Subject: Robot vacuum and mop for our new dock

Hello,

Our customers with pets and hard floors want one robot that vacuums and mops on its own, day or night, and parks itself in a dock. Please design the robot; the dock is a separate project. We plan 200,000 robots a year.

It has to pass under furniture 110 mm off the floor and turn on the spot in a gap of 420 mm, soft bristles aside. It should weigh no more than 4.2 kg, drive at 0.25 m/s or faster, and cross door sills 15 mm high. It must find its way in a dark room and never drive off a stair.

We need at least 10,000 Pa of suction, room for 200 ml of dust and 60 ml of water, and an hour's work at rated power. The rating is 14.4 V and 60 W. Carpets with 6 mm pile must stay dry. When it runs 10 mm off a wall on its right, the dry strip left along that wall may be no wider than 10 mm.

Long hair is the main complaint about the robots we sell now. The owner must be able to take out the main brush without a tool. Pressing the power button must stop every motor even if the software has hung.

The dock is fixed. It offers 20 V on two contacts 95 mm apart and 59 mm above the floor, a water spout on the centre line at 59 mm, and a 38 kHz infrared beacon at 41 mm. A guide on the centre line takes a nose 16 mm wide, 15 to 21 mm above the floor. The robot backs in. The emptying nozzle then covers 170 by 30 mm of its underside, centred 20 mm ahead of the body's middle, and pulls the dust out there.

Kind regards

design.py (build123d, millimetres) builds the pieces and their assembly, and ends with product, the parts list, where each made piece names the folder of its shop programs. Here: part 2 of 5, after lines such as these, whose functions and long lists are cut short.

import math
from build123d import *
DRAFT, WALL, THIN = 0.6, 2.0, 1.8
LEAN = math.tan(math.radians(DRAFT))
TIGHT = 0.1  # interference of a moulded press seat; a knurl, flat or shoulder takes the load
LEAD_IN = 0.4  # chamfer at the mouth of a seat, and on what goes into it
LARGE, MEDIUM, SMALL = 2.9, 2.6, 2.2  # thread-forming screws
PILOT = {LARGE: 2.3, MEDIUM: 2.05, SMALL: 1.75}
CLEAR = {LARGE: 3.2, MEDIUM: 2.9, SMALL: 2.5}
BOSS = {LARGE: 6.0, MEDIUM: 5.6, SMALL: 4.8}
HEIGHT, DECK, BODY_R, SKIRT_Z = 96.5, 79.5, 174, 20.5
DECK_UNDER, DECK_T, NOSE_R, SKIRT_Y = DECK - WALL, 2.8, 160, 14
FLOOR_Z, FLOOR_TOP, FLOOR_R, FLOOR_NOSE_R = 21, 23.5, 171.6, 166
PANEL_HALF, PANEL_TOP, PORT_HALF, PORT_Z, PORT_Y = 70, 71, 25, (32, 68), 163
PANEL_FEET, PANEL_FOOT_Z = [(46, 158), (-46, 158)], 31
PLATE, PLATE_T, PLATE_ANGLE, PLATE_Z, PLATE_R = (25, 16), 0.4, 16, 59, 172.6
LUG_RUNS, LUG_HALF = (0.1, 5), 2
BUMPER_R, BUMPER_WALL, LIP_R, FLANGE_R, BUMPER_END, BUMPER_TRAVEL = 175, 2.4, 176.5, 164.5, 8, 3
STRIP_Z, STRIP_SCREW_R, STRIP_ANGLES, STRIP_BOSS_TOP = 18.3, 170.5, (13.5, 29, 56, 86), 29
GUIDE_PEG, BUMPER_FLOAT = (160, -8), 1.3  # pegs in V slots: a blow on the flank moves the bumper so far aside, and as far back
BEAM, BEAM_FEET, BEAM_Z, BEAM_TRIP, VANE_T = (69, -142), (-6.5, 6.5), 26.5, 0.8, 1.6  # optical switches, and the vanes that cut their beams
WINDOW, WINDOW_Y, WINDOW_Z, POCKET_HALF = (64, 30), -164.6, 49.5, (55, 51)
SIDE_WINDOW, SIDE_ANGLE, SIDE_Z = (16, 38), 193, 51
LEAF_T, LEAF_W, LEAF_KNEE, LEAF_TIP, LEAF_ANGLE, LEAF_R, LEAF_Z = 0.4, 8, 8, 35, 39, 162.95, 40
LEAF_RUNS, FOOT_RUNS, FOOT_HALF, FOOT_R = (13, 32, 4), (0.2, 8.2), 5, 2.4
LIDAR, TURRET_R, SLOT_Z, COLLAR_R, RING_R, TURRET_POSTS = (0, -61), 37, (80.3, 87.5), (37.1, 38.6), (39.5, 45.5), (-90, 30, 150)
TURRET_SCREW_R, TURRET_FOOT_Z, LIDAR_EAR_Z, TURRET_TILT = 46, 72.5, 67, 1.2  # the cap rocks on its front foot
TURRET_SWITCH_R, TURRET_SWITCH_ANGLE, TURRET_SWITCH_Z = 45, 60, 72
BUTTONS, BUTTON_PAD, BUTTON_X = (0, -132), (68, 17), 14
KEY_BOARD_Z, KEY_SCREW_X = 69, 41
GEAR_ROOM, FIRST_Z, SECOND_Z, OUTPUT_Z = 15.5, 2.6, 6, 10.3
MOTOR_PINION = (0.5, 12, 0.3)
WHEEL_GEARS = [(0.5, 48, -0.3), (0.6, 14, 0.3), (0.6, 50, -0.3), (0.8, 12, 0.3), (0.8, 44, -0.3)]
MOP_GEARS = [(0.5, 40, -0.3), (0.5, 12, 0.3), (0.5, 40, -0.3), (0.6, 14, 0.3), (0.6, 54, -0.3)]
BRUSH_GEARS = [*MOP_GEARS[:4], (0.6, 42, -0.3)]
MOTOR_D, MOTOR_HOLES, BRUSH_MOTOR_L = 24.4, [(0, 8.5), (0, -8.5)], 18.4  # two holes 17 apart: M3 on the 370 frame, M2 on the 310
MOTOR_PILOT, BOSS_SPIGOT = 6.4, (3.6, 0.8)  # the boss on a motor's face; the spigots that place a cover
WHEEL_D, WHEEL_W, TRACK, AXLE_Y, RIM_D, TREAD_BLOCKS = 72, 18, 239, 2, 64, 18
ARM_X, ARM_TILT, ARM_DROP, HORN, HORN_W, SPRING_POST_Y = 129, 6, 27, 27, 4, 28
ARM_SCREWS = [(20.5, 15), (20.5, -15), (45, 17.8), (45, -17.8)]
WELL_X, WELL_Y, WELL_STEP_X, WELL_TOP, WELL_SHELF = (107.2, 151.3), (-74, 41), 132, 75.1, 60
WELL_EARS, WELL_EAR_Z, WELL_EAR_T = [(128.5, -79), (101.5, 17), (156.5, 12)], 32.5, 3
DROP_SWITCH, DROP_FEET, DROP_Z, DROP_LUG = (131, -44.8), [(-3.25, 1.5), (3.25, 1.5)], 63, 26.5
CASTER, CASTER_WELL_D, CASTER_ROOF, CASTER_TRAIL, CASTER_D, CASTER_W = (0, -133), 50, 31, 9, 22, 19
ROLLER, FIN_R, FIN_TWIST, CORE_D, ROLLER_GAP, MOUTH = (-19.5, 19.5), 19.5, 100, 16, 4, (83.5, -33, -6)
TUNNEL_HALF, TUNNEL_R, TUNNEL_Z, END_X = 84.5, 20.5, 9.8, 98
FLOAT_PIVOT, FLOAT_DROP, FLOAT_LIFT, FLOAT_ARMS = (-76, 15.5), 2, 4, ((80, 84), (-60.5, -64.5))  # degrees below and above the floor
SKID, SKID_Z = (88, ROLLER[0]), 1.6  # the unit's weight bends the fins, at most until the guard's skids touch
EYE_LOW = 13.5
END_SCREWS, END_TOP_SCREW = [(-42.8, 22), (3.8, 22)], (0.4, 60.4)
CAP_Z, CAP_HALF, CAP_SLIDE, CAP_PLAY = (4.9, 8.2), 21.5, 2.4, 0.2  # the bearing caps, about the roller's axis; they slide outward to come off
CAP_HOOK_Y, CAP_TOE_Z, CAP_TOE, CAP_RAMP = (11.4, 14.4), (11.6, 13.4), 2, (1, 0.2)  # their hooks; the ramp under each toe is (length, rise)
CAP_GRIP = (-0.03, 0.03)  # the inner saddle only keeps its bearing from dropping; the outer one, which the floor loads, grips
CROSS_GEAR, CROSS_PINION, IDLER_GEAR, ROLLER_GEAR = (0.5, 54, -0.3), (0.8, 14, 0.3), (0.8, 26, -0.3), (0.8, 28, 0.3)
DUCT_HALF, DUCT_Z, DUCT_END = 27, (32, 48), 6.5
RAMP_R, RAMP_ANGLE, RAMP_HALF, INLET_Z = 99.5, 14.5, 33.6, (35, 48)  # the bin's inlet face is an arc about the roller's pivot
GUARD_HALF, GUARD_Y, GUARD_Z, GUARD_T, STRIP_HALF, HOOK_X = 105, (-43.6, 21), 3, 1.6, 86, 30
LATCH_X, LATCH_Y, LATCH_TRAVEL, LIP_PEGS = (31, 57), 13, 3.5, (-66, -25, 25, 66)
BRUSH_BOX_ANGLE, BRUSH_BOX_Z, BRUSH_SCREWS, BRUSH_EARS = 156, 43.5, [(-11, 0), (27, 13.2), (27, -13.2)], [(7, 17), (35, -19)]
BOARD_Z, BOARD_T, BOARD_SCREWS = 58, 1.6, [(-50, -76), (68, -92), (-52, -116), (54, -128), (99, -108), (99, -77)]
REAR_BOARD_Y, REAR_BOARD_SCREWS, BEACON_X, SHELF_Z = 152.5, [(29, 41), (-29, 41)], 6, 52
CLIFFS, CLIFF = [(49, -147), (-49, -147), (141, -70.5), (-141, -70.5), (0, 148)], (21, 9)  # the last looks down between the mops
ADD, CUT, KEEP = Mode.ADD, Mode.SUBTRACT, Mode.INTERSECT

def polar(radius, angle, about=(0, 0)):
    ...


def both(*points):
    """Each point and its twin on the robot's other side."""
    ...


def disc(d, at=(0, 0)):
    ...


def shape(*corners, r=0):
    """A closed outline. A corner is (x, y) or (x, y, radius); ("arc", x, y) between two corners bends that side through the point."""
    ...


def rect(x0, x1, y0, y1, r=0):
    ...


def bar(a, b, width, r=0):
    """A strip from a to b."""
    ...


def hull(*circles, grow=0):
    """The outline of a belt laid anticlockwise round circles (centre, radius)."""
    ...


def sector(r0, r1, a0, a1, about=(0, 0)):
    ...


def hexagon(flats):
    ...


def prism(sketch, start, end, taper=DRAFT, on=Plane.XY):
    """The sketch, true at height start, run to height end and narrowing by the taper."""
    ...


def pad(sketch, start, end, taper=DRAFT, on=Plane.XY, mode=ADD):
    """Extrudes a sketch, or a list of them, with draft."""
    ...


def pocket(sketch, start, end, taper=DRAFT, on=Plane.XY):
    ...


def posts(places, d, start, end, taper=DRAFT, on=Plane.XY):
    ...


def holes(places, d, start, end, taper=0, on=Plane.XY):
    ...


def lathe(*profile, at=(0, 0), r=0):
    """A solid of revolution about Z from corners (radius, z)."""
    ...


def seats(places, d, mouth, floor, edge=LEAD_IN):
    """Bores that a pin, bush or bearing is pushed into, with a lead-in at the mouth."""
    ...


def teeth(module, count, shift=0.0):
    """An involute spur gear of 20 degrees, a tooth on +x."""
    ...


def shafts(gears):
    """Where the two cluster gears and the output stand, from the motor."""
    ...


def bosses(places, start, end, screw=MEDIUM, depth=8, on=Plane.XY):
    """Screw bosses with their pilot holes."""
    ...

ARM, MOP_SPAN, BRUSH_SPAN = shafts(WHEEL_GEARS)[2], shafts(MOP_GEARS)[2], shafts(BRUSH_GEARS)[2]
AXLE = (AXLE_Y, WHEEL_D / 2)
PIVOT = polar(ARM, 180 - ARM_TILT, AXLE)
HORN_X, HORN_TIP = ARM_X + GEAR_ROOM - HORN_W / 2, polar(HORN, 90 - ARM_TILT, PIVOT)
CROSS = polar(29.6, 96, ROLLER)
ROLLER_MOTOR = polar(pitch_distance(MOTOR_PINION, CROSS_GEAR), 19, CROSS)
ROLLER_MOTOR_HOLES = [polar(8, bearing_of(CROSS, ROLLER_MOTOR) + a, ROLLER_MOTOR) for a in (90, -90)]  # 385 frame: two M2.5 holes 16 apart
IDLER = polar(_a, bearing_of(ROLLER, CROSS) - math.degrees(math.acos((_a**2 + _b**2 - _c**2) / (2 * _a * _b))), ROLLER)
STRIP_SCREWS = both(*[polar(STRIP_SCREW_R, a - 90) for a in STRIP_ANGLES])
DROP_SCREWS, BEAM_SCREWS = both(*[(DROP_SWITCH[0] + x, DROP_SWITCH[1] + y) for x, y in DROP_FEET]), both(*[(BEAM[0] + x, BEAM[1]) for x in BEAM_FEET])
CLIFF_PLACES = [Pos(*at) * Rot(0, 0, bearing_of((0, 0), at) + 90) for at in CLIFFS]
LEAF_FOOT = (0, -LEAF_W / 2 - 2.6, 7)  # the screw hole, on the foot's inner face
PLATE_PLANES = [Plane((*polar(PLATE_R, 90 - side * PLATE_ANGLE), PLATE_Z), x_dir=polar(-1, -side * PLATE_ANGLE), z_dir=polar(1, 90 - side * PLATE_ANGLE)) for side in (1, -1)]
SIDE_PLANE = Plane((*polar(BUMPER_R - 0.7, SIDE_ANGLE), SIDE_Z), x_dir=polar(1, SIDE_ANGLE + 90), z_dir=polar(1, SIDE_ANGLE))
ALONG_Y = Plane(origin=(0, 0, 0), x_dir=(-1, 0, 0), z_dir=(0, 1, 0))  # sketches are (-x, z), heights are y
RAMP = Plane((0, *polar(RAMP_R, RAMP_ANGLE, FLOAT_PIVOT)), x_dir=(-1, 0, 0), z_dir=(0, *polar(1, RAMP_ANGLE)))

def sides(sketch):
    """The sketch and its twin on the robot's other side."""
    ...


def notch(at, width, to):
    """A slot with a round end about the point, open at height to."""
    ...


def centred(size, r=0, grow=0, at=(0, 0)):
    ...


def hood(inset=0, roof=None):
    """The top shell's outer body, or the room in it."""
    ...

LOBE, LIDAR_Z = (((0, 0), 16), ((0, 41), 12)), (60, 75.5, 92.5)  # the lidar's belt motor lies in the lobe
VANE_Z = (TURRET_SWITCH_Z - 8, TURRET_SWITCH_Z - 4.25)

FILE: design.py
def make_turret_cap():
    """The cap is a bumper: a knock from the front or from above rocks it on its front foot, and its vane leaves the switch's beam."""
    (inner, outer), (low, high), foot = COLLAR_R, SLOT_Z, TURRET_FOOT_Z
    with BuildPart() as cap:
        add(lathe((TURRET_R - THIN, high), (TURRET_R, high), (TURRET_R - 0.3, HEIGHT - 2.8, 1.5), (TURRET_R - 3.2, HEIGHT, 3), (0, HEIGHT), (0, HEIGHT - THIN), (TURRET_R - 4, HEIGHT - THIN, 1.5), (TURRET_R - THIN - 0.25, HEIGHT - 3.6, 1)))
        add(lathe((inner + 0.1, foot), (outer + 0.1, foot), (outer, low), (inner, low)))
        for angle in TURRET_POSTS:
            turn = Rot(0, 0, angle)
            pad(turn * rect(TURRET_R - THIN + 0.05, TURRET_R - 0.1, -2.3, 2.3), high + 0.5, foot)
            add(turn * prism(shape((TURRET_R - 1, foot), (outer - 0.3, foot), (outer - 0.3, low), (TURRET_R + 0.05, high), (TURRET_R - 0.2, high + 0.3), (TURRET_R - 1, high + 0.3)), -2.1, 2.1, 0, Plane.XZ))
            pad(turn * shape((outer - 1, -4.6), (TURRET_SCREW_R, -4.6), ("arc", TURRET_SCREW_R + 4.6, 0), (TURRET_SCREW_R, 4.6), (outer - 1, 4.6)), foot, foot + WALL - 0.15 * (angle < 0), 0)
        feet = [polar(TURRET_SCREW_R, a) for a in TURRET_POSTS]
        posts(feet[:1], 8.8, foot, LIDAR_EAR_Z + 0.15)
        holes(feet, 6.25, LIDAR_EAR_Z, foot + WALL, DRAFT)
        # The collar's notch comes down on the lidar's lobe as the stop; the vane
        reach = TURRET_SCREW_R + outer
        pocket(rect(-14, 14, 30, 45), foot, LIDAR_Z[1] - 0.5 + reach * math.sin(math.radians(TURRET_TILT)), 0)
        tip = TURRET_SWITCH_R + 2.5
        vane = shape((inner + 0.2, foot + 1), (inner + 0.3, VANE_Z[0]), (tip, VANE_Z[0]), (tip, VANE_Z[1]), (outer + 2, VANE_Z[1]), (outer - 0.2, foot + 1))
        add(Rot(0, 0, TURRET_SWITCH_ANGLE) * (prism(vane, -1, 1, 0, Plane.XZ) & prism(rect(30, 50, -VANE_T / 2 - 0.1, VANE_T / 2 + 0.1), foot + 1, VANE_Z[0] - 1)))
    return cap.part


def make_trim_ring():
    with BuildPart() as ring:
        add(lathe((RING_R[0], 0), (RING_R[1], 0), (RING_R[1], 1), (RING_R[1] - 1, 1.3), (RING_R[0], 1)))
    return ring.part


def make_button_pad():
    round_end = BUTTON_PAD[1] / 2 - 0.1
    with BuildPart() as keys:
        pad(centred(BUTTON_PAD, round_end, 2), -1.2, 0, 0)
        pad(centred(BUTTON_PAD, round_end), 0, WALL, 0)
        pocket(centred(BUTTON_PAD, round_end, -1.2), -1.2, WALL - 1.2, 0)
        posts(both((BUTTON_X, 0)), 2.4, WALL - 1.2, KEY_BOARD_Z + BOARD_T + 2.9 - DECK_UNDER)  # stems, 0.4 over the switches
    return keys.part


def bumper_body(inset=0):
    """The bumper's outer body all round, or the room in it."""
    if inset:
        return lathe((0, SKIRT_Z - 1), (BUMPER_R - inset, SKIRT_Z - 1), (BUMPER_R - 0.8 - inset, DECK - 2, 1.5), (FLANGE_R, DECK - 1), (FLANGE_R, DECK + 3), (0, DECK + 3))
    return lathe((0, SKIRT_Z), (LIP_R, SKIRT_Z), (LIP_R - 0.1, 25, 1), (BUMPER_R, 26.6, 1), (BUMPER_R - 0.8, DECK - 0.4, 3.8), (FLANGE_R - 1, DECK + 0.6), (0, DECK + 0.6))


def window_pocket(grow=0):
    """The flared pocket round the front window."""
    def section(depth, wider, higher):
        (low, high), half, r = (x + wider + grow for x in POCKET_HALF), WINDOW[1] / 2 + 1 + higher + grow, 8 + higher + grow
        right = [(WINDOW[0] / 2 - 6, WINDOW_Z - half, 60), (low, WINDOW_Z - half - 3.4, r), (high, WINDOW_Z + half + 2.8, r), (WINDOW[0] / 2 - 6, WINDOW_Z + half, 60)]
        return ALONG_Y.offset(WINDOW_Y - depth + grow) * shape(*right, *[(-x, z, radius) for x, z, radius in reversed(right)]).outer_wire()

    return Solid.make_loft([section(0, 0, 0), section(14, 26, 5)], ruled=True)


def make_bumper():
    with BuildPart() as bumper:
        add(bumper_body())
        add(window_pocket(), mode=CUT)
        fillet(max(bumper.faces().filter_by(GeomType.CONE), key=lambda f: f.area).inner_wires()[0].edges(), 3)
        add(bumper_body(BUMPER_WALL) - window_pocket(THIN), mode=CUT)
        pad(rect(-190, 190, -190, BUMPER_END + 0.3), SKIRT_Z, DECK + 2, mode=KEEP)
        pocket(shape((-160, -24), (160, -24), (170.3, -7), (170.3, 20), (-170.3, 20), (-170.3, -7)), DECK - 3, DECK + 2, 0)
        # Bosses for the strip, and the vanes that trip the switches
        for x, y in STRIP_SCREWS:
            pad(bar((x * 0.985, y * 0.985), (x * 1.022, y * 1.022), BOSS[SMALL], 2.2), SKIRT_Z, STRIP_BOSS_TOP)
        holes(STRIP_SCREWS, PILOT[SMALL], SKIRT_Z, SKIRT_Z + 6, DRAFT)
        pad(sides(rect(BEAM[0] - VANE_T / 2 - 0.1, BEAM[0] + VANE_T / 2 + 0.1, STRIP_BOSS_TOP + 0.3, BEAM_Z + 8)), -159.6, BEAM[1] - BEAM_TRIP, on=ALONG_Y)
        # The two windows
        pocket(centred(WINDOW, 3.5, at=(0, WINDOW_Z)), WINDOW_Y - 1, WINDOW_Y + 3, 0, ALONG_Y)
        add(prism(centred(SIDE_WINDOW, 4, 0.4), 1.5, -3.5, 15, SIDE_PLANE), mode=CUT)
    return bumper.part


def make_bumper_strip():
    with BuildPart() as strip:
        add(lathe((FLANGE_R - 0.3, STRIP_Z), (LIP_R - 3.2, STRIP_Z), (LIP_R - 0.1, STRIP_Z + 1.7), (LIP_R - 0.1, SKIRT_Z), (FLANGE_R - 0.3, SKIRT_Z)))
        pad(rect(-190, 190, -190, BUMPER_END + 0.3), STRIP_Z, SKIRT_Z, 0, mode=KEEP)
        pocket([Pos(0, -BUMPER_TRAVEL / 2) * place * centred(CLIFF, 1, 3.4) for place in CLIFF_PLACES], STRIP_Z, SKIRT_Z, 0)
        pad(sides(rect(GUIDE_PEG[0] - 3, FLANGE_R + 2, GUIDE_PEG[1] - 4, GUIDE_PEG[1] + 4, 1)), STRIP_Z, SKIRT_Z, 0)
        posts(both(GUIDE_PEG), 4, SKIRT_Z, FLOOR_TOP, 0)
        holes(STRIP_SCREWS, CLEAR[SMALL], STRIP_Z, SKIRT_Z)
        holes(STRIP_SCREWS, 4.6, STRIP_Z, STRIP_Z + 0.9)
    return strip.part


def make_front_window():
    with BuildPart() as window:
        pad(centred(WINDOW, 3.5, 1.4), 0, -1, 0)
        pad(centred(WINDOW, 3.5, -0.1), 0, THIN, 0)
        pocket(centred(WINDOW, 3.5, -1.6), -1, 0.3, 0)
    return window.part


def make_side_window():
    with BuildPart() as window:
        pad(centred(SIDE_WINDOW, 4, 0.4 - 1.5 * math.tan(math.radians(15))), 0, -1.6, 15)
    return window.part


def bent_strip(runs, bends, thickness, radius):
    """The section of a bent strip that starts at the origin along +x: straight runs, and bends between them (positive toward +y)."""
    under, over, at, heading = [(0, 0)], [(0, thickness)], (0, 0), 0
    for run, bend in zip(runs, (*bends, 0)):
        at = polar(run, heading, at)
        under.append(at)
        over.append(polar(thickness, heading + 90, at))
        if bend:
            arm = radius + thickness if bend > 0 else -radius
            centre = polar(arm, heading + 90, at)
            for edge, reach in ((under, arm), (over, arm - thickness)):
                edge += [("arc", *polar(reach, heading - 90 + bend / 2, centre)), polar(reach, heading - 90 + bend, centre)]
            at, heading = under[-1], heading + bend
    return shape(*under, *reversed(over))


def make_bumper_spring():
    with BuildPart() as leaf:
        add(Pos(-FOOT_HALF, 0) * prism(bent_strip(LEAF_RUNS, (-LEAF_KNEE, LEAF_TIP), LEAF_T, 4 * LEAF_T), -LEAF_W / 2, LEAF_W / 2, 0, Plane.XZ))
        pad(bent_strip(FOOT_RUNS, (90,), LEAF_T, FOOT_R), -FOOT_HALF, FOOT_HALF, 0, Plane((0, -LEAF_W / 2, 0), x_dir=(0, -1, 0), z_dir=(-1, 0, 0)))
        holes([(0, LEAF_FOOT[2])], CLEAR[MEDIUM], LEAF_W / 2, LEAF_W, on=Plane.XZ)
    return leaf.part


def plate_seat(plane):
    return prism(centred(PLATE, 2, 0.75), 2, 0, 18, plane)


def make_rear_panel():
    middle = sum(PORT_Z) / 2
    with BuildPart() as panel:
        add(hood())
        add(hood(WALL), mode=CUT)
        pad(shape((-PANEL_HALF - 0.8, SKIRT_Z + 0.2), (PANEL_HALF + 0.8, SKIRT_Z + 0.2), (PANEL_HALF, PANEL_TOP, 3.7), (-PANEL_HALF, PANEL_TOP, 3.7)), 150, 180, 0, ALONG_Y, KEEP)
        # The docking port: a funnel with the refill valve above its shelf and the beacon's two eyes below
        add(prism(rect(-PORT_HALF - 2.6, PORT_HALF + 2.6, PORT_Z[0] - 2.6, PORT_Z[1] + 2.6, 4), BODY_R + 1, PORT_Y - THIN, 12, ALONG_Y) & hood(1))
        pocket([rect(-PORT_HALF - 0.6, PORT_HALF + 0.6, z0, z1, 3) for z0, z1 in ((PORT_Z[0] - 0.6, middle - 0.4), (middle + 0.4, PORT_Z[1] + 0.6))], BODY_R + 1, PORT_Y, 12, ALONG_Y)
        holes([(0, middle + 9), *both((BEACON_X, middle - 9))], 8, PORT_Y - THIN, PORT_Y, on=ALONG_Y)
        pad(rect(-0.8, 0.8, PORT_Z[0], middle), PORT_Y - 1, PORT_Y + 7, on=ALONG_Y)  # this fin shades each eye from the other side
        edge = REAR_BOARD[0] / 2 + 3  # a roof sheds drips past the ends of the rear board
        roof = shape((-edge, SHELF_Z - 1), (0, SHELF_Z), (edge, SHELF_Z - 1), (edge, SHELF_Z + 0.6), (0, SHELF_Z + 1.6), (-edge, SHELF_Z + 0.6))
        add(prism(roof, BODY_R, REAR_BOARD_Y - 3.4, on=ALONG_Y) & hood(1) - prism(rect(-PORT_HALF - 1, PORT_HALF + 1, *PORT_Z), BODY_R + 1, PORT_Y - 1, 8, ALONG_Y))
        # Seats of the charging plates, with slots for their lugs
        for plane in PLATE_PLANES:
            add(prism(centred(PLATE, 2, 1.6), 0.2, -1.7, 18, plane) & hood(0.5))
            add(plate_seat(plane), mode=CUT)
            pocket([centred((7, 1.2), at=(-plane.origin.X, PLATE_Z + side * (PLATE[1] / 2 + 0.7))) for side in (1, -1)], 155, 175, 0, ALONG_Y)
        # Feet, and bosses for the rear board
        for x, y in PANEL_FEET:
            add(prism(rect(-x - 4.5, -x + 4.5, PANEL_FOOT_Z - 12 * LEAN, PANEL_FOOT_Z + WALL + 12 * LEAN), y + 12, y - 4, on=ALONG_Y) & hood(1))
        holes(PANEL_FEET, CLEAR[MEDIUM], PANEL_FOOT_Z - 0.5, PANEL_FOOT_Z + WALL + 0.5)
        add([prism(disc(BOSS[SMALL] + 0.4, at), BODY_R, REAR_BOARD_Y, DRAFT, ALONG_Y) & hood(1) for at in REAR_BOARD_SCREWS])
        holes(REAR_BOARD_SCREWS, PILOT[SMALL], REAR_BOARD_Y, REAR_BOARD_Y + 14, DRAFT, ALONG_Y)
    return panel.part


def make_beacon_window():
    with BuildPart() as window:
        posts([(0, 0)], 10, 0, -1.2, 0)
        posts([(0, 0)], 7.8, 0, THIN, 0)
        holes([(0, 0)], 5.4, -1.2, THIN - 1.2)
    return window.part


def make_charging_plate():
    with BuildPart() as plate:
        pad(centred(PLATE, 2), 0, PLATE_T, 0)
        for side in (1, -1):  # solder lugs
            pad(bent_strip(LUG_RUNS, (-90,), PLATE_T, PLATE_T), -LUG_HALF, LUG_HALF, 0, Plane((0, side * PLATE[1] / 2, 0), x_dir=(0, side, 0), z_dir=(side, 0, 0)))
    return plate.part


# ---------------------------------------------------------------- gearboxes
def cluster(wheel, pinion, width, length, pin):
    """A wheel with a pinion on it, running on a steel pin."""
    root = wheel[0] * (wheel[1] / 2 - 1.25 + wheel[2])
    with BuildPart() as gear:
        pad(teeth(*wheel), 0, width, 0)
        pocket(disc(2 * root - 2.8) - disc(pin + 3.4), 0, width - 1.6, 0)
        pad(teeth(*pinion), width, length, 0)
        holes([(0, 0)], pin + 0.15, 0, length)
    return gear.part


def make_wheel_first_gear():
    return cluster(*WHEEL_GEARS[0:2], 3, 7.4, 2)


def make_wheel_second_gear():
    return cluster(*WHEEL_GEARS[2:4], 3.6, 9.2, 3)


def make_first_gear():
    return cluster(*MOP_GEARS[0:2], 3, 7.4, 2)


def make_second_gear():
    return cluster(*MOP_GEARS[2:4], 3.6, 9.2, 2)


PINION_W, MOTOR_SHAFT, PINION_BORE, ROLLER_MOTOR_SHAFT, ROLLER_PINION_BORE = 3.6, 2, 2.03, 2.3, 2.36  # slid on with retaining compound


def motor_pinion(bore):
    with BuildPart() as pinion:
        pad(teeth(*MOTOR_PINION), 0, PINION_W, 0)
        holes([(0, 0)], bore, 0, PINION_W)
    return pinion.part


def make_motor_pinion():
    return motor_pinion(PINION_BORE)


def make_roller_pinion():
    return motor_pinion(ROLLER_PINION_BORE)


def gear_tub(outline, gears, screws, pin, motor_screw=3):
    """The half of a gearbox that carries the motor: deck, wall, screw bosses and the blind seats of the two gear pins, which the cover shuts in."""
    first, second, _ = shafts(gears)
    pad(outline(0), GEAR_ROOM, 0)
    pocket(outline(-THIN), GEAR_ROOM, WALL)
    for at in screws:
        add(prism(disc(BOSS[SMALL] + 0.4, at), GEAR_ROOM, 0) - prism(outline(-1), GEAR_ROOM, 0))
    bosses(screws, 1, GEAR_ROOM, SMALL, 12)
    posts(screws, BOSS_SPIGOT[0], GEAR_ROOM, GEAR_ROOM + BOSS_SPIGOT[1], 15)
    holes(screws, PILOT[SMALL], GEAR_ROOM, GEAR_ROOM + BOSS_SPIGOT[1])
    posts([(first, 0)], 4.4, WALL, FIRST_Z - 0.1, 0)
    posts([(second, 0)], pin + 2.4, WALL, SECOND_Z - 0.1)
    seats([(first, 0)], 2.05, FIRST_Z - 0.1, 0.7)
    seats([(second, 0)], pin + 0.05, SECOND_Z - 0.1, 2.8)
    seats([(0, 0)], MOTOR_PILOT + 0.1, 0, WALL)
    holes(MOTOR_HOLES, motor_screw + 0.2, 0, WALL)


def gear_cover(outline, gears, screws, pin):
    first, second, _ = shafts(gears)
    pad([outline(0)] + [disc(BOSS[SMALL] + 0.4, at) for at in screws], GEAR_ROOM, GEAR_ROOM + WALL, 0)
    posts([(first, 0)], 4.6, GEAR_ROOM, FIRST_Z + 7.7)
    seats([(first, 0)], 2.05, FIRST_Z + 7.7, GEAR_ROOM - 0.5, 0.6)
    seats([(second, 0)], pin + 0.05, GEAR_ROOM, GEAR_ROOM + 1.35)
    holes(screws, BOSS_SPIGOT[0] + 0.1, GEAR_ROOM, GEAR_ROOM + BOSS_SPIGOT[1] + 0.05, 15)
    holes(screws, CLEAR[SMALL], GEAR_ROOM, GEAR_ROOM + WALL)


# ---------------------------------------------------------------- wheels and caster
WHEEL_INNER, WHEEL_OUTER = TRACK / 2 - WHEEL_W / 2 - ARM_X, TRACK / 2 + WHEEL_W / 2 - ARM_X
ARM_R, AXLE_D, AXLE_ENDS, BUSH = (15, 20.6), 6, (WHEEL_INNER, 15.1), (9, -11.5, WALL)
AXLE_HEAD, GEAR_SEAT, CLIP_Z = (9, 1.2), (5, BUSH[2] + 0.2), 13.2  # the gear seat is (diameter, shoulder); the groove is for a DIN 6799 clip of 4
BUSH_LENGTH = 4
BUSH_SEATS = (BUSH[1], BUSH[2] - BUSH_LENGTH)


def arm_outline(grow):
    return hull(((0, 0), ARM_R[0]), ((ARM, 0), ARM_R[1]), grow=grow)


def make_left_arm():
    with BuildPart() as arm:
        gear_tub(arm_outline, WHEEL_GEARS, ARM_SCREWS, 3)
        # The sleeve round the motor is the inner pivot
        add(lathe((12.4, 0), (14.7, 0), (14.4, -19.4), (13.95, -19.4), (13.9, -22.4), (12.7, -22.4)))
        posts([(ARM, 0)], BUSH[0] + 4.2, 0, BUSH[1])
        holes([(ARM, 0)], AXLE_D + 1.4, BUSH[1], BUSH[2], DRAFT)
        for mouth, way in ((BUSH[1], 1), (BUSH[2], -1)):
            seats([(ARM, 0)], BUSH[0] - TIGHT, mouth, mouth + way * BUSH_LENGTH)
        # The horn that the spring pulls
        pad(shape((-4.5, 13.6), (4.5, 14), (3.5, HORN), ("arc", 0, HORN + 3.5), (-3.5, HORN)), GEAR_ROOM, GEAR_ROOM - HORN_W)
        holes([(0, HORN)], 2.5, GEAR_ROOM - HORN_W, GEAR_ROOM)
        # The lug that presses the drop switch over the last fifth of the drop
        pad(Rot(0, 0, ARM_DROP) * shape((-2.6, 14), (2.6, 14), (2, DROP_LUG), (-2, DROP_LUG)), HORN_W, 0)
    return arm.part


def mirrored(piece, about):
    with BuildPart() as other:
        add(piece)
        mirror(about=about, mode=Mode.REPLACE)
    return other.part


def make_right_arm():
    return mirrored(make_left_arm(), Plane.XZ)


def make_arm_cover():
    with BuildPart() as cover:
        gear_cover(arm_outline, WHEEL_GEARS, ARM_SCREWS, 3)
        posts([(0, 0)], 11, GEAR_ROOM + WALL, 20, 0)
        posts([(0, 0)], 8, 20, 22.5, 0)
        holes([(0, 0)], 5, GEAR_ROOM, 21, DRAFT)
    return cover.part


def make_wheel_gear():
    with BuildPart() as gear:
        pad(teeth(*WHEEL_GEARS[4]), OUTPUT_Z, GEAR_ROOM - 0.3, 0)
        holes([(0, 0)], 29, GEAR_ROOM - 0.3, OUTPUT_Z + 2.2)
        posts([(0, 0)], 9.6, CLIP_Z - 0.05, GEAR_SEAT[1])
        seats([(0, 0)], GEAR_SEAT[0] - TIGHT, GEAR_SEAT[1], GEAR_ROOM, 0.3)
    return gear.part


def steel_pin(d, start, end, edge=0.4):
    with BuildPart() as pin:
        add(lathe((0, start), (d / 2 - edge, start), (d / 2, start + edge), (d / 2, end - edge), (d / 2 - edge, end), (0, end)))
    return pin.part


def axle_profile():
    """Headed where the hub is moulded on; the gear's knurl is on a step that passes through the bushes."""
    (start, end), (head, thick), (seat, shoulder) = AXLE_ENDS, AXLE_HEAD, GEAR_SEAT
    return [(0, start), (head / 2, start), (head / 2, start + thick), (AXLE_D / 2, start + thick), (AXLE_D / 2, shoulder - 0.1), (AXLE_D / 2 - 0.1, shoulder), (seat / 2, shoulder), (seat / 2, end - LEAD_IN), (seat / 2 - LEAD_IN, end), (0, end)]


def make_axle():
    with BuildPart() as axle:
        add(lathe(*axle_profile()))
        pocket(disc(6) - disc(4), CLIP_Z, CLIP_Z + 0.75, 0)
    return axle.part


def make_wheel_hub():
    with BuildPart() as hub:
        posts([(0, 0)], RIM_D, WHEEL_INNER, WHEEL_OUTER)
        holes([(0, 0)], RIM_D - 2 * THIN - 0.4, WHEEL_OUTER, WHEEL_INNER + WALL, DRAFT)
        posts([(0, 0)], 12.4, WHEEL_INNER + WALL, BUSH[1] - 0.2)
        pad(disc(18) - disc(14.4), WHEEL_INNER + WALL, BUSH[1] + 5)  # hair labyrinth round the bush
        pad([bar(polar(8.2, a), polar(RIM_D / 2 - 1.2, a), 1.4) for a in range(0, 360, 45)], WHEEL_INNER + WALL, WHEEL_INNER + 11)
        add(lathe(*axle_profile()), mode=CUT)
    return hub.part


def make_tyre():
    middle, step = (WHEEL_INNER + WHEEL_OUTER) / 2, 360 / TREAD_BLOCKS
    with BuildPart() as tyre:
        for end, start in ((WHEEL_INNER, 0), (WHEEL_OUTER, step / 2)):  # two rows of staggered blocks
            corners = []
            for k in range(TREAD_BLOCKS):
                a = start + k * step
                corners += [polar(WHEEL_D / 2 - 2, a - step * 0.33), polar(WHEEL_D / 2, a - step * 0.27), ("arc", *polar(WHEEL_D / 2, a)), polar(WHEEL_D / 2, a + step * 0.27), polar(WHEEL_D / 2 - 2, a + step * 0.33)]
            pad(shape(*corners), middle, end)
        holes([(0, 0)], RIM_D, WHEEL_INNER, WHEEL_OUTER, DRAFT)
    return tyre.part


HORN_SLOT_END = -37.7  # the horn stops here with the wheel dropped

def well_outline(g=0):
    (x0, x1), (y0, y1) = WELL_X, WELL_Y
    return shape((x0 + g, y0 + g, 4 - g), (x1 - g, y0 + g, 10 - g), (x1 - g, y1 - g, 8 - g), (x0 + g, y1 - g, 4 - g))


def make_left_wheel_housing():
    (x0, x1), y1 = WELL_X, WELL_Y[1]
    high = lambda g: rect(x0 + 0.38 + g, WELL_STEP_X - g, -39 + g, y1 - 0.38 - g, 3.6 - g)
    with BuildPart() as housing:
        pad(well_outline(), FLOOR_TOP, WELL_SHELF)
        pad(high(0.01), WELL_SHELF, WELL_TOP)
        pad(rect(x0 + 0.5, x0 + 2.9, WELL_Y[0] + 4.5, -35), WELL_SHELF, WELL_SHELF + 5)  # bridges the notch of the inner pivot
        pocket(well_outline(THIN), FLOOR_TOP, WELL_SHELF - THIN)
        pocket(high(THIN), WELL_SHELF - THIN, WELL_TOP - THIN)
        pocket(notch(PIVOT, 28.1, FLOOR_TOP), x0 - 1, x0 + 4, 0, Plane.YZ)
        pocket(notch(PIVOT, 8.3, FLOOR_TOP), x1 - 4, x1 + 1, 0, Plane.YZ)
        pocket(rect(HORN_X - 2.6, HORN_X + 2.6, PIVOT[0] - 3.6, HORN_SLOT_END), WELL_SHELF - THIN, WELL_SHELF, 0)
        pad(rect(ARM_X + 10, ARM_X + 17, AXLE_Y - 0.8, AXLE_Y + 0.8), WELL_SHELF - THIN, AXLE[1] + ARM_R[1], 0)  # the arm's upper stop
        pad(rect(HORN_X - 1.2, HORN_X + 1.2, SPRING_POST_Y, SPRING_POST_Y + 12), WELL_SHELF, HORN_TIP[1] + 3.5)
        pocket(rect(HORN_X - 2, HORN_X + 2, SPRING_POST_Y + 3, SPRING_POST_Y + 4.5), HORN_TIP[1] + 3.5, HORN_TIP[1] + 0.5, 0)
        pocket(rect(ARM_X - 0.7, ARM_X + HORN_W + 0.7, PIVOT[0] - 12.4, PIVOT[0] + 5), WELL_SHELF - THIN, WELL_SHELF, 0)
        bosses(DROP_SCREWS[::2], WELL_SHELF, DROP_Z, SMALL, DROP_Z - WELL_SHELF + THIN)
        for at, facing in zip(WELL_EARS, (-90, 180, 0)):
            root = min(abs(at[0] - x0), abs(at[0] - x1)) + 1 if facing % 180 == 0 else WELL_Y[0] - at[1] + 1
            pad(Pos(*at) * Rot(0, 0, facing) * shape((-root, -5), (0, -3.4), ("arc", 3.4, 0), (0, 3.4), (-root, 5)), WELL_EAR_Z, WELL_EAR_Z + WELL_EAR_T, 0)
        holes(WELL_EARS, CLEAR[MEDIUM], WELL_EAR_Z, WELL_EAR_Z + WELL_EAR_T)
    return housing.part


def make_right_wheel_housing():
    return mirrored(make_left_wheel_housing(), Plane.YZ)


FORK_R, FORK_Z, FORK_TOP, CASTER_PIN, LUG_END, LUG_Z, BARB_X = 23, 6.5, 25, (3, -14.5, 14.5), 16, 7.6, 12.2


def fork_dome(inset=0):
    return lathe((0, FORK_Z + inset), (6, FORK_Z + inset), ("arc", 17.2 - inset * 0.6, 11 + inset * 0.8), (FORK_R - inset, 21.5), (FORK_R + 0.1 - inset, FORK_TOP), (0, FORK_TOP))


def barbed_slot():
    """In (y, z); it runs up through the fork, where the mould's core reaches the barbs."""
    r, z = CASTER_PIN[0] / 2, CASTER_D / 2
    edge = [(r + 0.4, 5), (r + 0.4, LUG_Z), (r - 0.3, z - 1.6), (r - 0.3, z - 0.95), (r + 0.05, z - 0.45), (r + 0.2, FORK_TOP + 1)]
    return Pos(CASTER_TRAIL, 0) * shape(*edge, *[(-y, h) for y, h in reversed(edge)])


def barb_windows(low):
    return [prism(window, FORK_TOP + 1, low) for window in sides(rect(BARB_X - 0.2, CASTER_PIN[2] + 0.35, CASTER_TRAIL - 2.6, CASTER_TRAIL + 2.6))]


def make_caster_fork():
    half = CASTER_W / 2 + 0.7
    with BuildPart() as fork:
        add(fork_dome())
        walls = (rect(-half - 3, half + 3, CASTER_TRAIL - 14.2, 30, 3), rect(-LUG_END - 0.3, LUG_END + 0.3, CASTER_TRAIL - 3.4, CASTER_TRAIL + 3.4, 1))
        add(fork_dome(THIN) - [prism(wall, FORK_Z, FORK_TOP + 1) for wall in walls], mode=CUT)
        pad(sides(rect(half, LUG_END, CASTER_TRAIL - 3.1, CASTER_TRAIL + 3.1, 1)), FORK_TOP, LUG_Z)
        pocket(rect(-half, half, CASTER_TRAIL - 12.2, 30, 1), FORK_Z - 1, FORK_TOP - WALL)
        posts([(0, 0)], 8, FORK_TOP, CASTER_ROOF - 1)
        seats([(0, 0)], 4 - TIGHT, CASTER_ROOF - 1, FORK_TOP - WALL)
        # The pin bears in two open slots and snaps past a pair of barbs at each end, so that the roller can be prised out
        pocket(notch((CASTER_TRAIL, CASTER_D / 2), CASTER_PIN[0] + 0.05, 5), -BARB_X - 0.2, BARB_X + 0.2, 0, Plane.YZ)
        add([prism(barbed_slot(), -LUG_END, LUG_END, 0, Plane.YZ) & window for window in barb_windows(5)], mode=CUT)
    return fork.part


def make_caster_roller():
    r, half = CASTER_D / 2, CASTER_W / 2
    with BuildPart() as roller:
        add(lathe((1.7, -half), (3.2, -half), (3.3, -1), (r - 3.8, -1), (r - 3.6, 0.5 - half), (r - 1.8, 0.5 - half), ("arc", r, 0), (r - 1.8, half - 0.5), (r - 3.6, half - 0.5), (r - 3.8, 1), (3.3, 1), (3.2, half), (1.7, half), (1.6, 0)))
    return roller.part


def make_caster_pin():
    return steel_pin(*CASTER_PIN, 0.3)


STEM_Z, STEM_GROOVE = (FORK_TOP - WALL, CASTER_ROOF + 11.5), CASTER_ROOF + 9.2


def make_caster_stem():
    with BuildPart() as stem:  # groove for a DIN 6799 clip of 3.2
        add(steel_pin(4, *STEM_Z, 0.3))
        pocket(disc(5) - disc(3.2), STEM_GROOVE, STEM_GROOVE + 0.65, 0)
    return stem.part


# ---------------------------------------------------------------- roller unit
def tunnel_room():
    y, z = ROLLER
    return shape((y - TUNNEL_R - 0.2, 0.5), (y + TUNNEL_R + 0.2, 0.5), (y + TUNNEL_R, z), ("arc", y, z + TUNNEL_R), (y - TUNNEL_R, z))


def duct_section(grow=0):
    return rect(-DUCT_HALF - grow, DUCT_HALF + grow, DUCT_Z[0] - grow, DUCT_Z[1] + grow, 4 + grow)


CATCH_X, CATCH_Z = LATCH_X[1] + 1.5, 6.4


def catch_windows():
    return sides(rect(CATCH_X - 0.4, CATCH_X + 3.6, LATCH_Y - 3.4, LATCH_Y + 3.4))


def make_roller_housing():
    (y, z), r, ledge = ROLLER, TUNNEL_R + THIN, TUNNEL_Z + THIN
    with BuildPart() as housing:
        pad(shape((y - r - 0.1, TUNNEL_Z), (GUARD_Y[1], TUNNEL_Z), (GUARD_Y[1], ledge - 0.2), (y + r + 0.1, ledge + 0.1), (y + r, z), ("arc", y, z + r), (y - r, z)), -TUNNEL_HALF, TUNNEL_HALF, 0, Plane.YZ)
        add(prism(duct_section(0.28), y - 1.2, DUCT_END, on=ALONG_Y) & prism(rect(-40, 40, y - 1.1, DUCT_END + 1), DUCT_Z[0] - 1, DUCT_Z[1] + 1))
        # Bosses for the end cases, arms with the pivot pegs, and eyes for the guard's hooks
        for sy, sz in END_SCREWS:
            pad(sides(rect(TUNNEL_HALF - 9, TUNNEL_HALF + 1, sy - 2.9, sy + 2.9)), EYE_LOW + 0.2 if sy < y else TUNNEL_Z, sz + 3)
        for inner, outer in FLOAT_ARMS:
            pad(shape((y - r + 1, EYE_LOW + 0.4), (FLOAT_PIVOT[0], FLOAT_PIVOT[1] - 2.8), ("arc", FLOAT_PIVOT[0] - 2.8, FLOAT_PIVOT[1]), (FLOAT_PIVOT[0], FLOAT_PIVOT[1] + 2.8), (y - r + 1, FLOAT_PIVOT[1] + 3.65)), inner, outer, 0, Plane.YZ)
            posts([FLOAT_PIVOT], 5, outer, outer + math.copysign(3.5, outer), 0, Plane.YZ)
        pad(sides(rect(HOOK_X - 6, HOOK_X + 6, GUARD_Y[0] - 3, y - r + 1)), EYE_LOW, EYE_LOW + WALL, 0)
        pocket(sides(rect(HOOK_X - 4.2, HOOK_X + 4.2, GUARD_Y[0] - 0.1, y - r - 0.1)), EYE_LOW, EYE_LOW + WALL, 0)
        # Catches for the guard's latches
        hook = ((0, CATCH_Z), (0, 5.8), (0.9, 4.9), (5.1, 4.9), (5.2, TUNNEL_Z + 0.5), (3.6, TUNNEL_Z + 0.5), (3.6, CATCH_Z))
        pad([shape(*[(side * (CATCH_X + x), h) for x, h in hook]) for side in (1, -1)], -LATCH_Y - 3, -LATCH_Y + 3, 0, Plane.XZ)
        pocket(catch_windows(), TUNNEL_Z, ledge + 1, 0)
        pocket(tunnel_room(), -TUNNEL_HALF - 2, TUNNEL_HALF + 2, 0, Plane.YZ)
        pocket(duct_section(-THIN), DUCT_END, y + 0.8, on=ALONG_Y)
        pad(rect(-TUNNEL_HALF, TUNNEL_HALF, -100, 50), 0, 60, 0, mode=KEEP)
        for side in (1, -1):
            holes(END_SCREWS, PILOT[MEDIUM], side * TUNNEL_HALF, side * (TUNNEL_HALF - 7.6), DRAFT, Plane.YZ)
    return housing.part


def end_outline(inset=0):
    """The gear case at each end of the roller, in (y, z)."""
    g, foot = inset, TUNNEL_Z - 5 * bool(inset)
    return shape((-41.8 + g, foot), (3 - g, foot), (3 - g, 14), (7 - g, 19 + g / 2), (6.2 - g, 67.5 - g, 13 - g), (-39 + g, 65.5 - g, 16 - g), (-39 + g, 27 - g * 0.8), (-46 + g, 25 - g * 0.8), (-46 + g, 19 + g / 2), (-41.8 + g, 14))


BEARING_X, ROLLER_GEAR_X = (85.6, 98.2), (90.6, 97.6)
INNER_BEARING, OUTER_BEARING, GEAR_D = (5, 11, 5), (4, 9, 4), 4.5  # 685 and 684: bore, outside, width; the knurled step between them
SILL_X = (TUNNEL_HALF + WALL + CAP_TOE, END_X + WALL)  # the outer edges of the case's ledges and of the cover's windows, on which a bearing cap hangs
HOOK_THROATS = [x + 0.1 for x in SILL_X]


def at_cap_hooks(low, high, grow):
    """A rectangle in (y, z) at the front and at the rear hooks of a bearing cap."""
    return [Pos(ROLLER[0], 0) * s for s in sides(rect(CAP_HOOK_Y[0] - grow, CAP_HOOK_Y[1] + grow, low, high))]


def make_left_end_case():
    back = TUNNEL_HALF + WALL
    with BuildPart() as case:
        pad(end_outline(), END_X, TUNNEL_HALF)
        pocket(end_outline(THIN), END_X, back)
        posts([ROLLER], 15, back, BEARING_X[0] + 5)
        posts(END_SCREWS, 5.6, back, END_X)
        holes(END_SCREWS, CLEAR[MEDIUM] + 0.3, END_X, TUNNEL_HALF, DRAFT)
        bosses([END_TOP_SCREW], back, END_X, SMALL, 10)
        pad(at_cap_hooks(TUNNEL_Z, CAP_TOE_Z[0], 3 * CAP_PLAY), back, SILL_X[0], 0)  # ledges for the bearing cap's inner hooks
        pocket(notch(ROLLER, INNER_BEARING[1], 5), BEARING_X[0] - 0.1, BEARING_X[0] + 5, 0)
        pocket(notch(ROLLER, 9, 5), TUNNEL_HALF, BEARING_X[0], 0)
        holes([CROSS], 5, TUNNEL_HALF, back)
        pad(disc(7, IDLER) - disc(31.4, CROSS), back, ROLLER_GEAR_X[0], 0)  # keeps the idler off the cross gear's wheel
        seats([IDLER], 3.05, ROLLER_GEAR_X[0], back, 0.6)
        seats([ROLLER_MOTOR], 10.1, TUNNEL_HALF, back)  # the 385 motor's pilot
        holes(ROLLER_MOTOR_HOLES, 2.7, TUNNEL_HALF, back)
    return case.part


def make_right_end_case():
    with BuildPart() as case:
        add(make_left_end_case())
        posts([ROLLER_MOTOR], 20, TUNNEL_HALF, TUNNEL_HALF + WALL, 0)
        mirror(about=Plane.XY, mode=Mode.REPLACE)
    return case.part


def make_left_end_cover():
    with BuildPart() as cover:
        pad(end_outline(), END_X, END_X + WALL, 0)
        lip = (end_outline(THIN + 0.05) - end_outline(THIN + 1.3)) & rect(-50, 20, 30, 80) - disc(7, END_TOP_SCREW)  # places the cover in its case
        pad(list(lip.faces()), END_X, END_X - 1.2, 10)
        posts([ROLLER], 13, END_X + WALL, GUARD_HALF - 1)
        pocket(notch(ROLLER, OUTER_BEARING[1], 5), END_X, BEARING_X[1] + OUTER_BEARING[2] + 0.1, 0)
        pocket(notch(ROLLER, 7, 5), BEARING_X[1] + OUTER_BEARING[2] + 0.1, GUARD_HALF, 0)
        # Room for the bearing cap's saddle to slide out, and windows for its outer hooks
        pocket(notch(ROLLER, OUTER_BEARING[1], 5) & rect(-50, 20, 0, ROLLER[1] - OUTER_BEARING[1] / 4 + CAP_PLAY), END_X, GUARD_HALF, 0)
        pocket(at_cap_hooks(CAP_TOE_Z[0], CAP_TOE_Z[1] + CAP_RAMP[1] + CAP_PLAY, 2 * CAP_PLAY), END_X, SILL_X[1], 0)
        posts([CROSS], 12.6, END_X + WALL, END_X + 5.4)
        seats([CROSS], 9 - TIGHT, END_X, END_X + 4)
        posts([IDLER], 6.4, END_X + WALL, END_X + 6)
        seats([IDLER], 3.05, END_X, END_X + 4.6)
        holes(END_SCREWS, CLEAR[MEDIUM], END_X, END_X + WALL)
        holes([END_TOP_SCREW], CLEAR[SMALL], END_X, END_X + WALL)
    return cover.part


def make_right_end_cover():
    return mirrored(make_left_end_cover(), Plane.XY)


TOE_WINDOWS = [rect(x - CAP_TOE - CAP_PLAY, x, side * (CAP_HOOK_Y[0] - CAP_PLAY), side * (CAP_HOOK_Y[1] + CAP_PLAY)) for x in HOOK_THROATS for side in (1, -1)]


def make_bearing_cap():
    """Drawn about the roller's axis. It shuts a gear case from below. Slid inward by a thumb, its four hooks climb their sills and draw its saddles up to the bearings.
    The guard's end wall locks it there; with the guard off it slides back and lifts away, and the roller half lifts out."""
    (low, seat), (inner, outer), (near, far), (sill, crown) = CAP_Z, BEARING_X, CAP_HOOK_Y, CAP_TOE_Z
    top, end, well = TUNNEL_Z - CAP_PLAY, GUARD_HALF - GUARD_T - 0.3, ROLLER_GEAR_X[0] - CAP_SLIDE
    with BuildPart() as cap:
        pad(rect(inner, END_X + WALL, -CAP_HALF, CAP_HALF, 3), top, seat, 0)
        pad(rect(inner, end, -near, near, 0.6), top, low)
        pocket(rect(well, END_X, THIN - near, near - THIN), top, low + 1.6)
        for x0, x1, (_, d, _), grip in zip(BEARING_X, (well, outer + OUTER_BEARING[2] - 0.2), (INNER_BEARING, OUTER_BEARING), CAP_GRIP):
            pad(rect(x0, x1, CAP_PLAY / 2 - d / 2, d / 2 - CAP_PLAY / 2), top, ROLLER[1] - d / 4)
            holes([(0, ROLLER[1] + grip)], d, x0 - 0.1, x1 + 0.1, on=Plane.YZ)
        pocket(rect(outer + 1.5, outer + 3.2, THIN - near, near - THIN), low, seat)  # takes the thumb's nail
        # The hooks, each with a window under its toe for the mould
        pocket(TOE_WINDOWS, top, low, -DRAFT)
        for x in HOOK_THROATS:
            tip = x - CAP_TOE
            throat = shape((tip, top), (x, top), (x, sill), (tip + CAP_RAMP[0], sill), (tip, sill + CAP_RAMP[1]))
            for side in (1, -1):
                pad(rect(x, x + WALL, side * (near - 1), side * far), top, low)
                pad(rect(tip, x + WALL, side * near, side * far), top, crown)
                pocket(throat, -side * near, -side * far, 0, Plane.XZ)
        pocket(shape((end - 2 * LEAD_IN, low), (end, low), (end, low + 2 * LEAD_IN)), -far, far, 0, Plane.XZ)  # the closing guard pushes it home by this bevel
    return cap.part


CROSS_FLATS, CROSS_HALF, CROSS_STEP = 3, 95, 89.9


def cross_pinion():
    pad(teeth(*CROSS_PINION), CROSS_STEP, ROLLER_GEAR_X[1], 0)
    add(lathe((0, ROLLER_GEAR_X[1]), (2.925, ROLLER_GEAR_X[1]), (2.925, END_X + 3.2), (2.7, END_X + 3.5), (0, END_X + 3.5)))
    pocket(hexagon(CROSS_FLATS - TIGHT / 2), TUNNEL_HALF, CROSS_HALF, 0)
    holes([(0, 0)], CROSS_FLATS + 1.4, TUNNEL_HALF + WALL + 0.8, TUNNEL_HALF + WALL + 1.6, 45)
    holes([(0, 0)], 2.4, END_X + 3.5, CROSS_HALF + 1.6, DRAFT)


def make_cross_gear():
    with BuildPart() as gear:
        pad(teeth(*CROSS_GEAR), TUNNEL_HALF + WALL + 0.8, CROSS_STEP, 0)
        pocket(disc(22.6) - disc(7), TUNNEL_HALF + WALL, CROSS_STEP - 1.6, 0)
        cross_pinion()
    return gear.part


def make_cross_pinion():
    with BuildPart() as gear:
        posts([(0, 0)], 7, CROSS_STEP, TUNNEL_HALF + WALL + 0.8, 0)
        cross_pinion()
    return gear.part


def make_cross_shaft():
    with BuildPart() as shaft:
        pad(hexagon(CROSS_FLATS), -CROSS_HALF, CROSS_HALF, 0)
    return shaft.part


def plain_gear(gear, bore):
    root, (start, end) = gear[0] * (gear[1] / 2 - 1.25 + gear[2]), ROLLER_GEAR_X
    with BuildPart() as part:
        pad(teeth(*gear), start + 0.2, end, 0)
        pocket(disc(2 * root - 3) - disc(bore + 3.6), start, start + 2.6, 0)
        pocket(disc(2 * root - 3) - disc(bore + 3.6), end, end - 2.4, 0)
        seats([(0, 0)], bore, start + 0.2, end, 0.15)
    return part.part


def make_idler():
    return plain_gear(IDLER_GEAR, 3.2)


def make_roller_gear():
    return plain_gear(ROLLER_GEAR, GEAR_D - TIGHT)


ROLLER_SHAFT_ENDS = (68, BEARING_X[1] + OUTER_BEARING[2] + 0.5)


def roller_shaft_profile():
    """Three steps, so that the inner bearing passes over the gear's knurl; the gear and the outer bearing each stop on a shoulder."""
    (start, end), first, second = ROLLER_SHAFT_ENDS, ROLLER_GEAR_X[0] + 0.2, BEARING_X[1]
    large, middle, small = INNER_BEARING[0] / 2, GEAR_D / 2, OUTER_BEARING[0] / 2
    return [(0, start), (large - LEAD_IN, start), (large, start + LEAD_IN), (large, first), (middle, first), (middle, second), (small, second), (small, end - LEAD_IN), (small - LEAD_IN, end), (0, end)]


def make_roller_shaft():
    with BuildPart() as shaft:
        add(lathe(*roller_shaft_profile()))
    return shaft.part


FIN_SPAN, FIN_ANGLES = (ROLLER_GAP / 2 + 3, 80), (20, 140, 260)
ROW_ANGLES = [a + 60 for a in FIN_ANGLES]
core_r = lambda x: CORE_D / 2 - (FIN_SPAN[1] - x) * LEAN
bore_r = lambda x: core_r(x) - 0.2  # the sleeve is stretched over its core


def make_roller_core():
    tip, hub = ROLLER_GAP / 2 + 1.6, ROLLER_SHAFT_ENDS[0]
    with BuildPart() as core:
        add(lathe((core_r(tip) - 1.5, tip), (core_r(tip), tip), (CORE_D / 2, FIN_SPAN[1]), (12, FIN_SPAN[1]), (12, FIN_SPAN[1] + 2), (10.5, FIN_SPAN[1] + 3.5), (4, FIN_SPAN[1] + 3.5), (3.4, BEARING_X[0]), (2.5, BEARING_X[0]),
                  (2.5, hub + 3), (core_r(tip) - 2.3, hub + 3)))
    return core.part


def twisted(section, hand, start, end):
    """A section carried along the roller's helix."""
    lead = hand * FIN_TWIST / (FIN_SPAN[1] - FIN_SPAN[0])
    steps = [start + (end - start) * k / 6 for k in range(7)]
    return Solid.make_loft([Pos(0, 0, x) * Rot(0, 0, lead * (x - FIN_SPAN[0])) * section.outer_wire() for x in steps])


def make_right_fins():
    tip, r = ROLLER_GAP / 2, CORE_D / 2 + 1.4
    with BuildPart() as sleeve:
        add(lathe((0, tip), (r, tip, 2), (r, FIN_SPAN[1]), (0, FIN_SPAN[1])))
        add([twisted(Rot(0, 0, a) * shape((r - 1, -0.9), (FIN_R, -0.5), (FIN_R, 0.5), (r - 1, 0.9)), -1, FIN_SPAN[0], FIN_SPAN[1] - 0.3) for a in FIN_ANGLES])
        add(lathe((0, tip + 1.6), *((bore_r(x), x) for x in (tip + 1.6, FIN_SPAN[1])), (0, FIN_SPAN[1])), mode=CUT)
    return sleeve.part


def make_left_fins():
    return mirrored(make_right_fins(), Plane.XZ)


def bristle_row(hand):
    """Nylon tufts on a helical strip."""
    r, lead = CORE_D / 2 + 1.4, hand * FIN_TWIST / (FIN_SPAN[1] - FIN_SPAN[0])
    with BuildPart() as row:
        add(twisted(sector(r, r + 1.4, -10, 10), hand, 8, 77))
        add([Pos(0, 0, x) * Rot(0, 0, lead * (x - FIN_SPAN[0])) * prism(hexagon(3.4), FIN_R - 0.2, r + 0.8, 5, Plane.YZ) for x in range(11, 76, 5)])
    return row.part


def guard_section(inset=0):
    (front, rear), z = GUARD_Y, GUARD_Z + inset
    return shape((front + inset, TUNNEL_Z + inset), (front + inset + 0.05, z + 4.6 - inset / 2), (MOUTH[1] - 1.5 + inset / 3, z), (rear - 1.5 - inset / 2, z), (rear - inset - 0.1, z + 1.5 - inset / 2), (rear - inset, TUNNEL_Z + inset))


def guard_outline(inset=0):
    half = GUARD_HALF - inset
    return shape((-half, GUARD_Y[0] + 6.4 + inset / 2), (-half + 16.4 - inset / 2, GUARD_Y[0] - 10 + inset), (half, GUARD_Y[0] - 10), (half, GUARD_Y[1] + 10), (-half, GUARD_Y[1] + 10))


LATCH_DECK = 8.2


def make_guard():
    floor, rear = GUARD_Z + GUARD_T, GUARD_Y[1]
    with BuildPart() as guard:
        pad(guard_section(), -GUARD_HALF, GUARD_HALF, 0, Plane.YZ)
        pad(guard_outline(), TUNNEL_Z, 0, mode=KEEP)
        add([lathe((0, SKID_Z), (3, SKID_Z), (10, GUARD_Z + 0.1), (0, GUARD_Z + 0.1), at=at) for at in both(SKID)])
        add(prism(guard_section(GUARD_T), -GUARD_HALF, GUARD_HALF, 0, Plane.YZ) & prism(guard_outline(GUARD_T), TUNNEL_Z + 1, 0) - prism(rect(-STRIP_HALF - GUARD_T, STRIP_HALF + GUARD_T, -2, 30), 0, TUNNEL_Z + 2), mode=CUT)
        # Walls that shut the ends of the tunnel, and room for the bearing caps
        add([prism(wall, GUARD_Z + 1, TUNNEL_Z) & prism(guard_section(0.5), -GUARD_HALF, GUARD_HALF, 0, Plane.YZ) for wall in sides(rect(MOUTH[0] + 0.2, BEARING_X[0] - 0.2, GUARD_Y[0], 0))])
        pocket(sides(rect(BEARING_X[0] - 0.2, END_X, -3, ROLLER[0] + CAP_HALF + 0.3)), TUNNEL_Z, CAP_Z[1] - 0.2, 0)
        # The latches' chamber above the rear strip, with its guides and stops
        pocket(rect(-STRIP_HALF, STRIP_HALF, MOUTH[2], rear + 1), 0, floor, 0)
        pocket(rect(-STRIP_HALF, STRIP_HALF, MOUTH[2], 5.8), floor, floor + 1.2, 0)
        pocket(rect(-MOUTH[0], MOUTH[0], -0.4, 5.3), floor, LATCH_DECK)
        pocket(sides(rect(LATCH_X[0] - LATCH_TRAVEL, LATCH_X[1], LATCH_Y - 6.2, LATCH_Y + 6.2)), floor, LATCH_DECK)
        pocket(sides(rect(LATCH_X[0] - 14, LATCH_X[0], LATCH_Y - 1.7, LATCH_Y + 1.7)), floor, LATCH_DECK)
        pocket([rect(-15.4, 15.4, 8.3, 19.2)] + sides(rect(LATCH_X[1] + 8.8, STRIP_HALF, 8.3, 19.2)), floor, LATCH_DECK)
        pocket(sides(rect(LATCH_X[1] - 1, LATCH_X[1] + 7.2, LATCH_Y - 3.4, LATCH_Y + 3.4)), floor, LATCH_DECK)
        pocket(sides(rect(LATCH_X[1] + 1, LATCH_X[1] + 7.1, LATCH_Y - 3.3, LATCH_Y + 3.3)), LATCH_DECK, TUNNEL_Z, 0)
        # The mouth and the two front hooks
        pocket(rect(-MOUTH[0], MOUTH[0], MOUTH[1], MOUTH[2] + 1), TUNNEL_Z, 0)
        front, catch = GUARD_Y[0], EYE_LOW + WALL
        for x in (HOOK_X, -HOOK_X):
            pad(shape((front, TUNNEL_Z), (front + 1.2, TUNNEL_Z), (front + 1.1, catch + 2.2), (front + 0.4, catch + 2.2), (front - 0.6, catch + 0.5), (front - 0.6, catch + 0.05), (front, catch + 0.05)), x - 4, x + 4, 0, Plane.YZ)
    return guard.part


def make_guard_strip():
    with BuildPart() as strip:
        pad(rect(-STRIP_HALF + 0.1, STRIP_HALF - 0.1, MOUTH[2] + 1.9, GUARD_Y[1] - 0.1), GUARD_Z, GUARD_Z + GUARD_T, 0)
        pocket(sides(rect(LATCH_X[0] + 2, LATCH_X[1] - 2, LATCH_Y - 5, LATCH_Y + 5, 0.8)), GUARD_Z, GUARD_Z + GUARD_T, 0)
        pocket([centred((8, 5), 0.8, at=(x, 3)) for x in LIP_PEGS], GUARD_Z, GUARD_Z + GUARD_T, 0)
        pad(sides(rect(LATCH_X[1] + 8.9, LATCH_X[1] + 10, 8.4, 19.1)) + [rect(-15.3, 15.3, y, y + 1.1) for y in (8.4, 18)], GUARD_Z + GUARD_T, GUARD_Z + GUARD_T + 1.2)  # tongues that place it for welding
        pocket(sides(shape((LATCH_X[0] - 3, LATCH_Y), (LATCH_X[0], LATCH_Y - 1.6), (LATCH_X[0], LATCH_Y + 1.6))), GUARD_Z, GUARD_Z + 0.3, 0)
    return strip.part


def make_guard_lip():
    floor = GUARD_Z + GUARD_T
    with BuildPart() as lip:
        pad(rect(-STRIP_HALF + 0.2, STRIP_HALF - 0.2, MOUTH[2] + 0.4, 5.7), floor, floor + 1.2, 0)
        pad(rect(-STRIP_HALF + 0.2, STRIP_HALF - 0.2, MOUTH[2] + 0.4, MOUTH[2] + 1.8), floor, 0.6, 2)
        pad([centred((8, 5), 0.8, at=(x, 3)) for x in LIP_PEGS], floor, GUARD_Z, 0)
    return lip.part


def make_latch():
    low, high, (x0, x1) = GUARD_Z + GUARD_T + 0.1, LATCH_DECK - 0.2, LATCH_X
    with BuildPart() as latch:
        pad(rect(x0, x1 - 0.05, -5.9, 5.9, 0.6), high, low)
        pad(shape((x1 - 1, 6.5), (x1 + 4.5, 6.5), (x1 + 4.5, 7.1), (x1 + 3.6, high), (x1 - 1, high)), -3, 3, 0, Plane.XZ)
        pad([rect(x, x + 2, -4.6, 4.6) for x in (x0 + 6, x1 - 4.3)], low, GUARD_Z + 0.2, 0)
        pocket(rect(x0 + 8, x1 - 4.3, -4.6, 4.6, 1), low, high - 1.1, 10)
    return latch.part


BOOT_START, BOOT_PRESS = DUCT_END - 3, 0.4


def float_sweep(grow=0):
    """All that lies nearer to the roller unit's pivot than the bin's inlet face."""
    return prism(sector(RAMP_R - 30, RAMP_R + grow, -30, 50, FLOAT_PIVOT), -70, 70, 0, Plane.YZ)


def make_duct_boot():
    """Stretched over the duct; its thin lip slides on the bin's inlet face."""
    mouth = (2 * DUCT_HALF, (DUCT_Z[1] - DUCT_Z[0]) / math.cos(math.radians(RAMP_ANGLE)))
    with BuildPart() as boot:
        for sleeve, knee, lip, mode in ((1.2, 3, 5.5, ADD), (-0.3, 1.9, 4.6, CUT)):
            sections = [ALONG_Y.offset(BOOT_START) * duct_section(sleeve), ALONG_Y.offset(DUCT_END + 0.5) * duct_section(sleeve + 0.05),
                        RAMP.offset(-3.2) * centred(mouth, 4, knee), RAMP.offset(BOOT_PRESS + 0.1) * centred(mouth, 4, lip)]
            add(Solid.make_loft([s.outer_wire() for s in sections], ruled=True), mode=mode)
        add(float_sweep(BOOT_PRESS), mode=KEEP)
    return boot.part


# ---------------------------------------------------------------- side brush
def brush_box_outline(grow):
    return hull(((0, 0), 13.4), ((BRUSH_SPAN, 0), 15.4), grow=grow)


def make_brush_case():
    with BuildPart() as case:
        gear_tub(brush_box_outline, BRUSH_GEARS, BRUSH_SCREWS, 2, 2)
        posts([(BRUSH_SPAN, 0)], 6.4, WALL, OUTPUT_Z - 0.2)
        seats([(BRUSH_SPAN, 0)], 3.05, OUTPUT_Z - 0.2, 3)
        for x, y in BRUSH_EARS:
            pad(shape((x - 3.4, math.copysign(12.6, y) + x * math.copysign(0.047, y)), (x - 3.4, y), ("arc", x, y + math.copysign(3.4, y)), (x + 3.4, y), (x + 3.4, math.copysign(12.6, y) + x * math.copysign(0.047, y))), 0, WALL, 0)
        holes(BRUSH_EARS, CLEAR[MEDIUM], 0, WALL)
    return case.part


BRUSH_HUB_Z, BRUSH_SQUARE = (8.4, 18.4), 5.4


def make_brush_cover():
    with BuildPart() as cover:
        gear_cover(brush_box_outline, BRUSH_GEARS, BRUSH_SCREWS, 2)
        posts([(BRUSH_SPAN, 0)], 12, GEAR_ROOM + WALL, BRUSH_BOX_Z - BRUSH_HUB_Z[1] - 1)
        holes([(BRUSH_SPAN, 0)], 8.6, GEAR_ROOM, 21.1, DRAFT)
        holes([(BRUSH_SPAN, 0)], 8.35, 21.1, 25)
    return cover.part
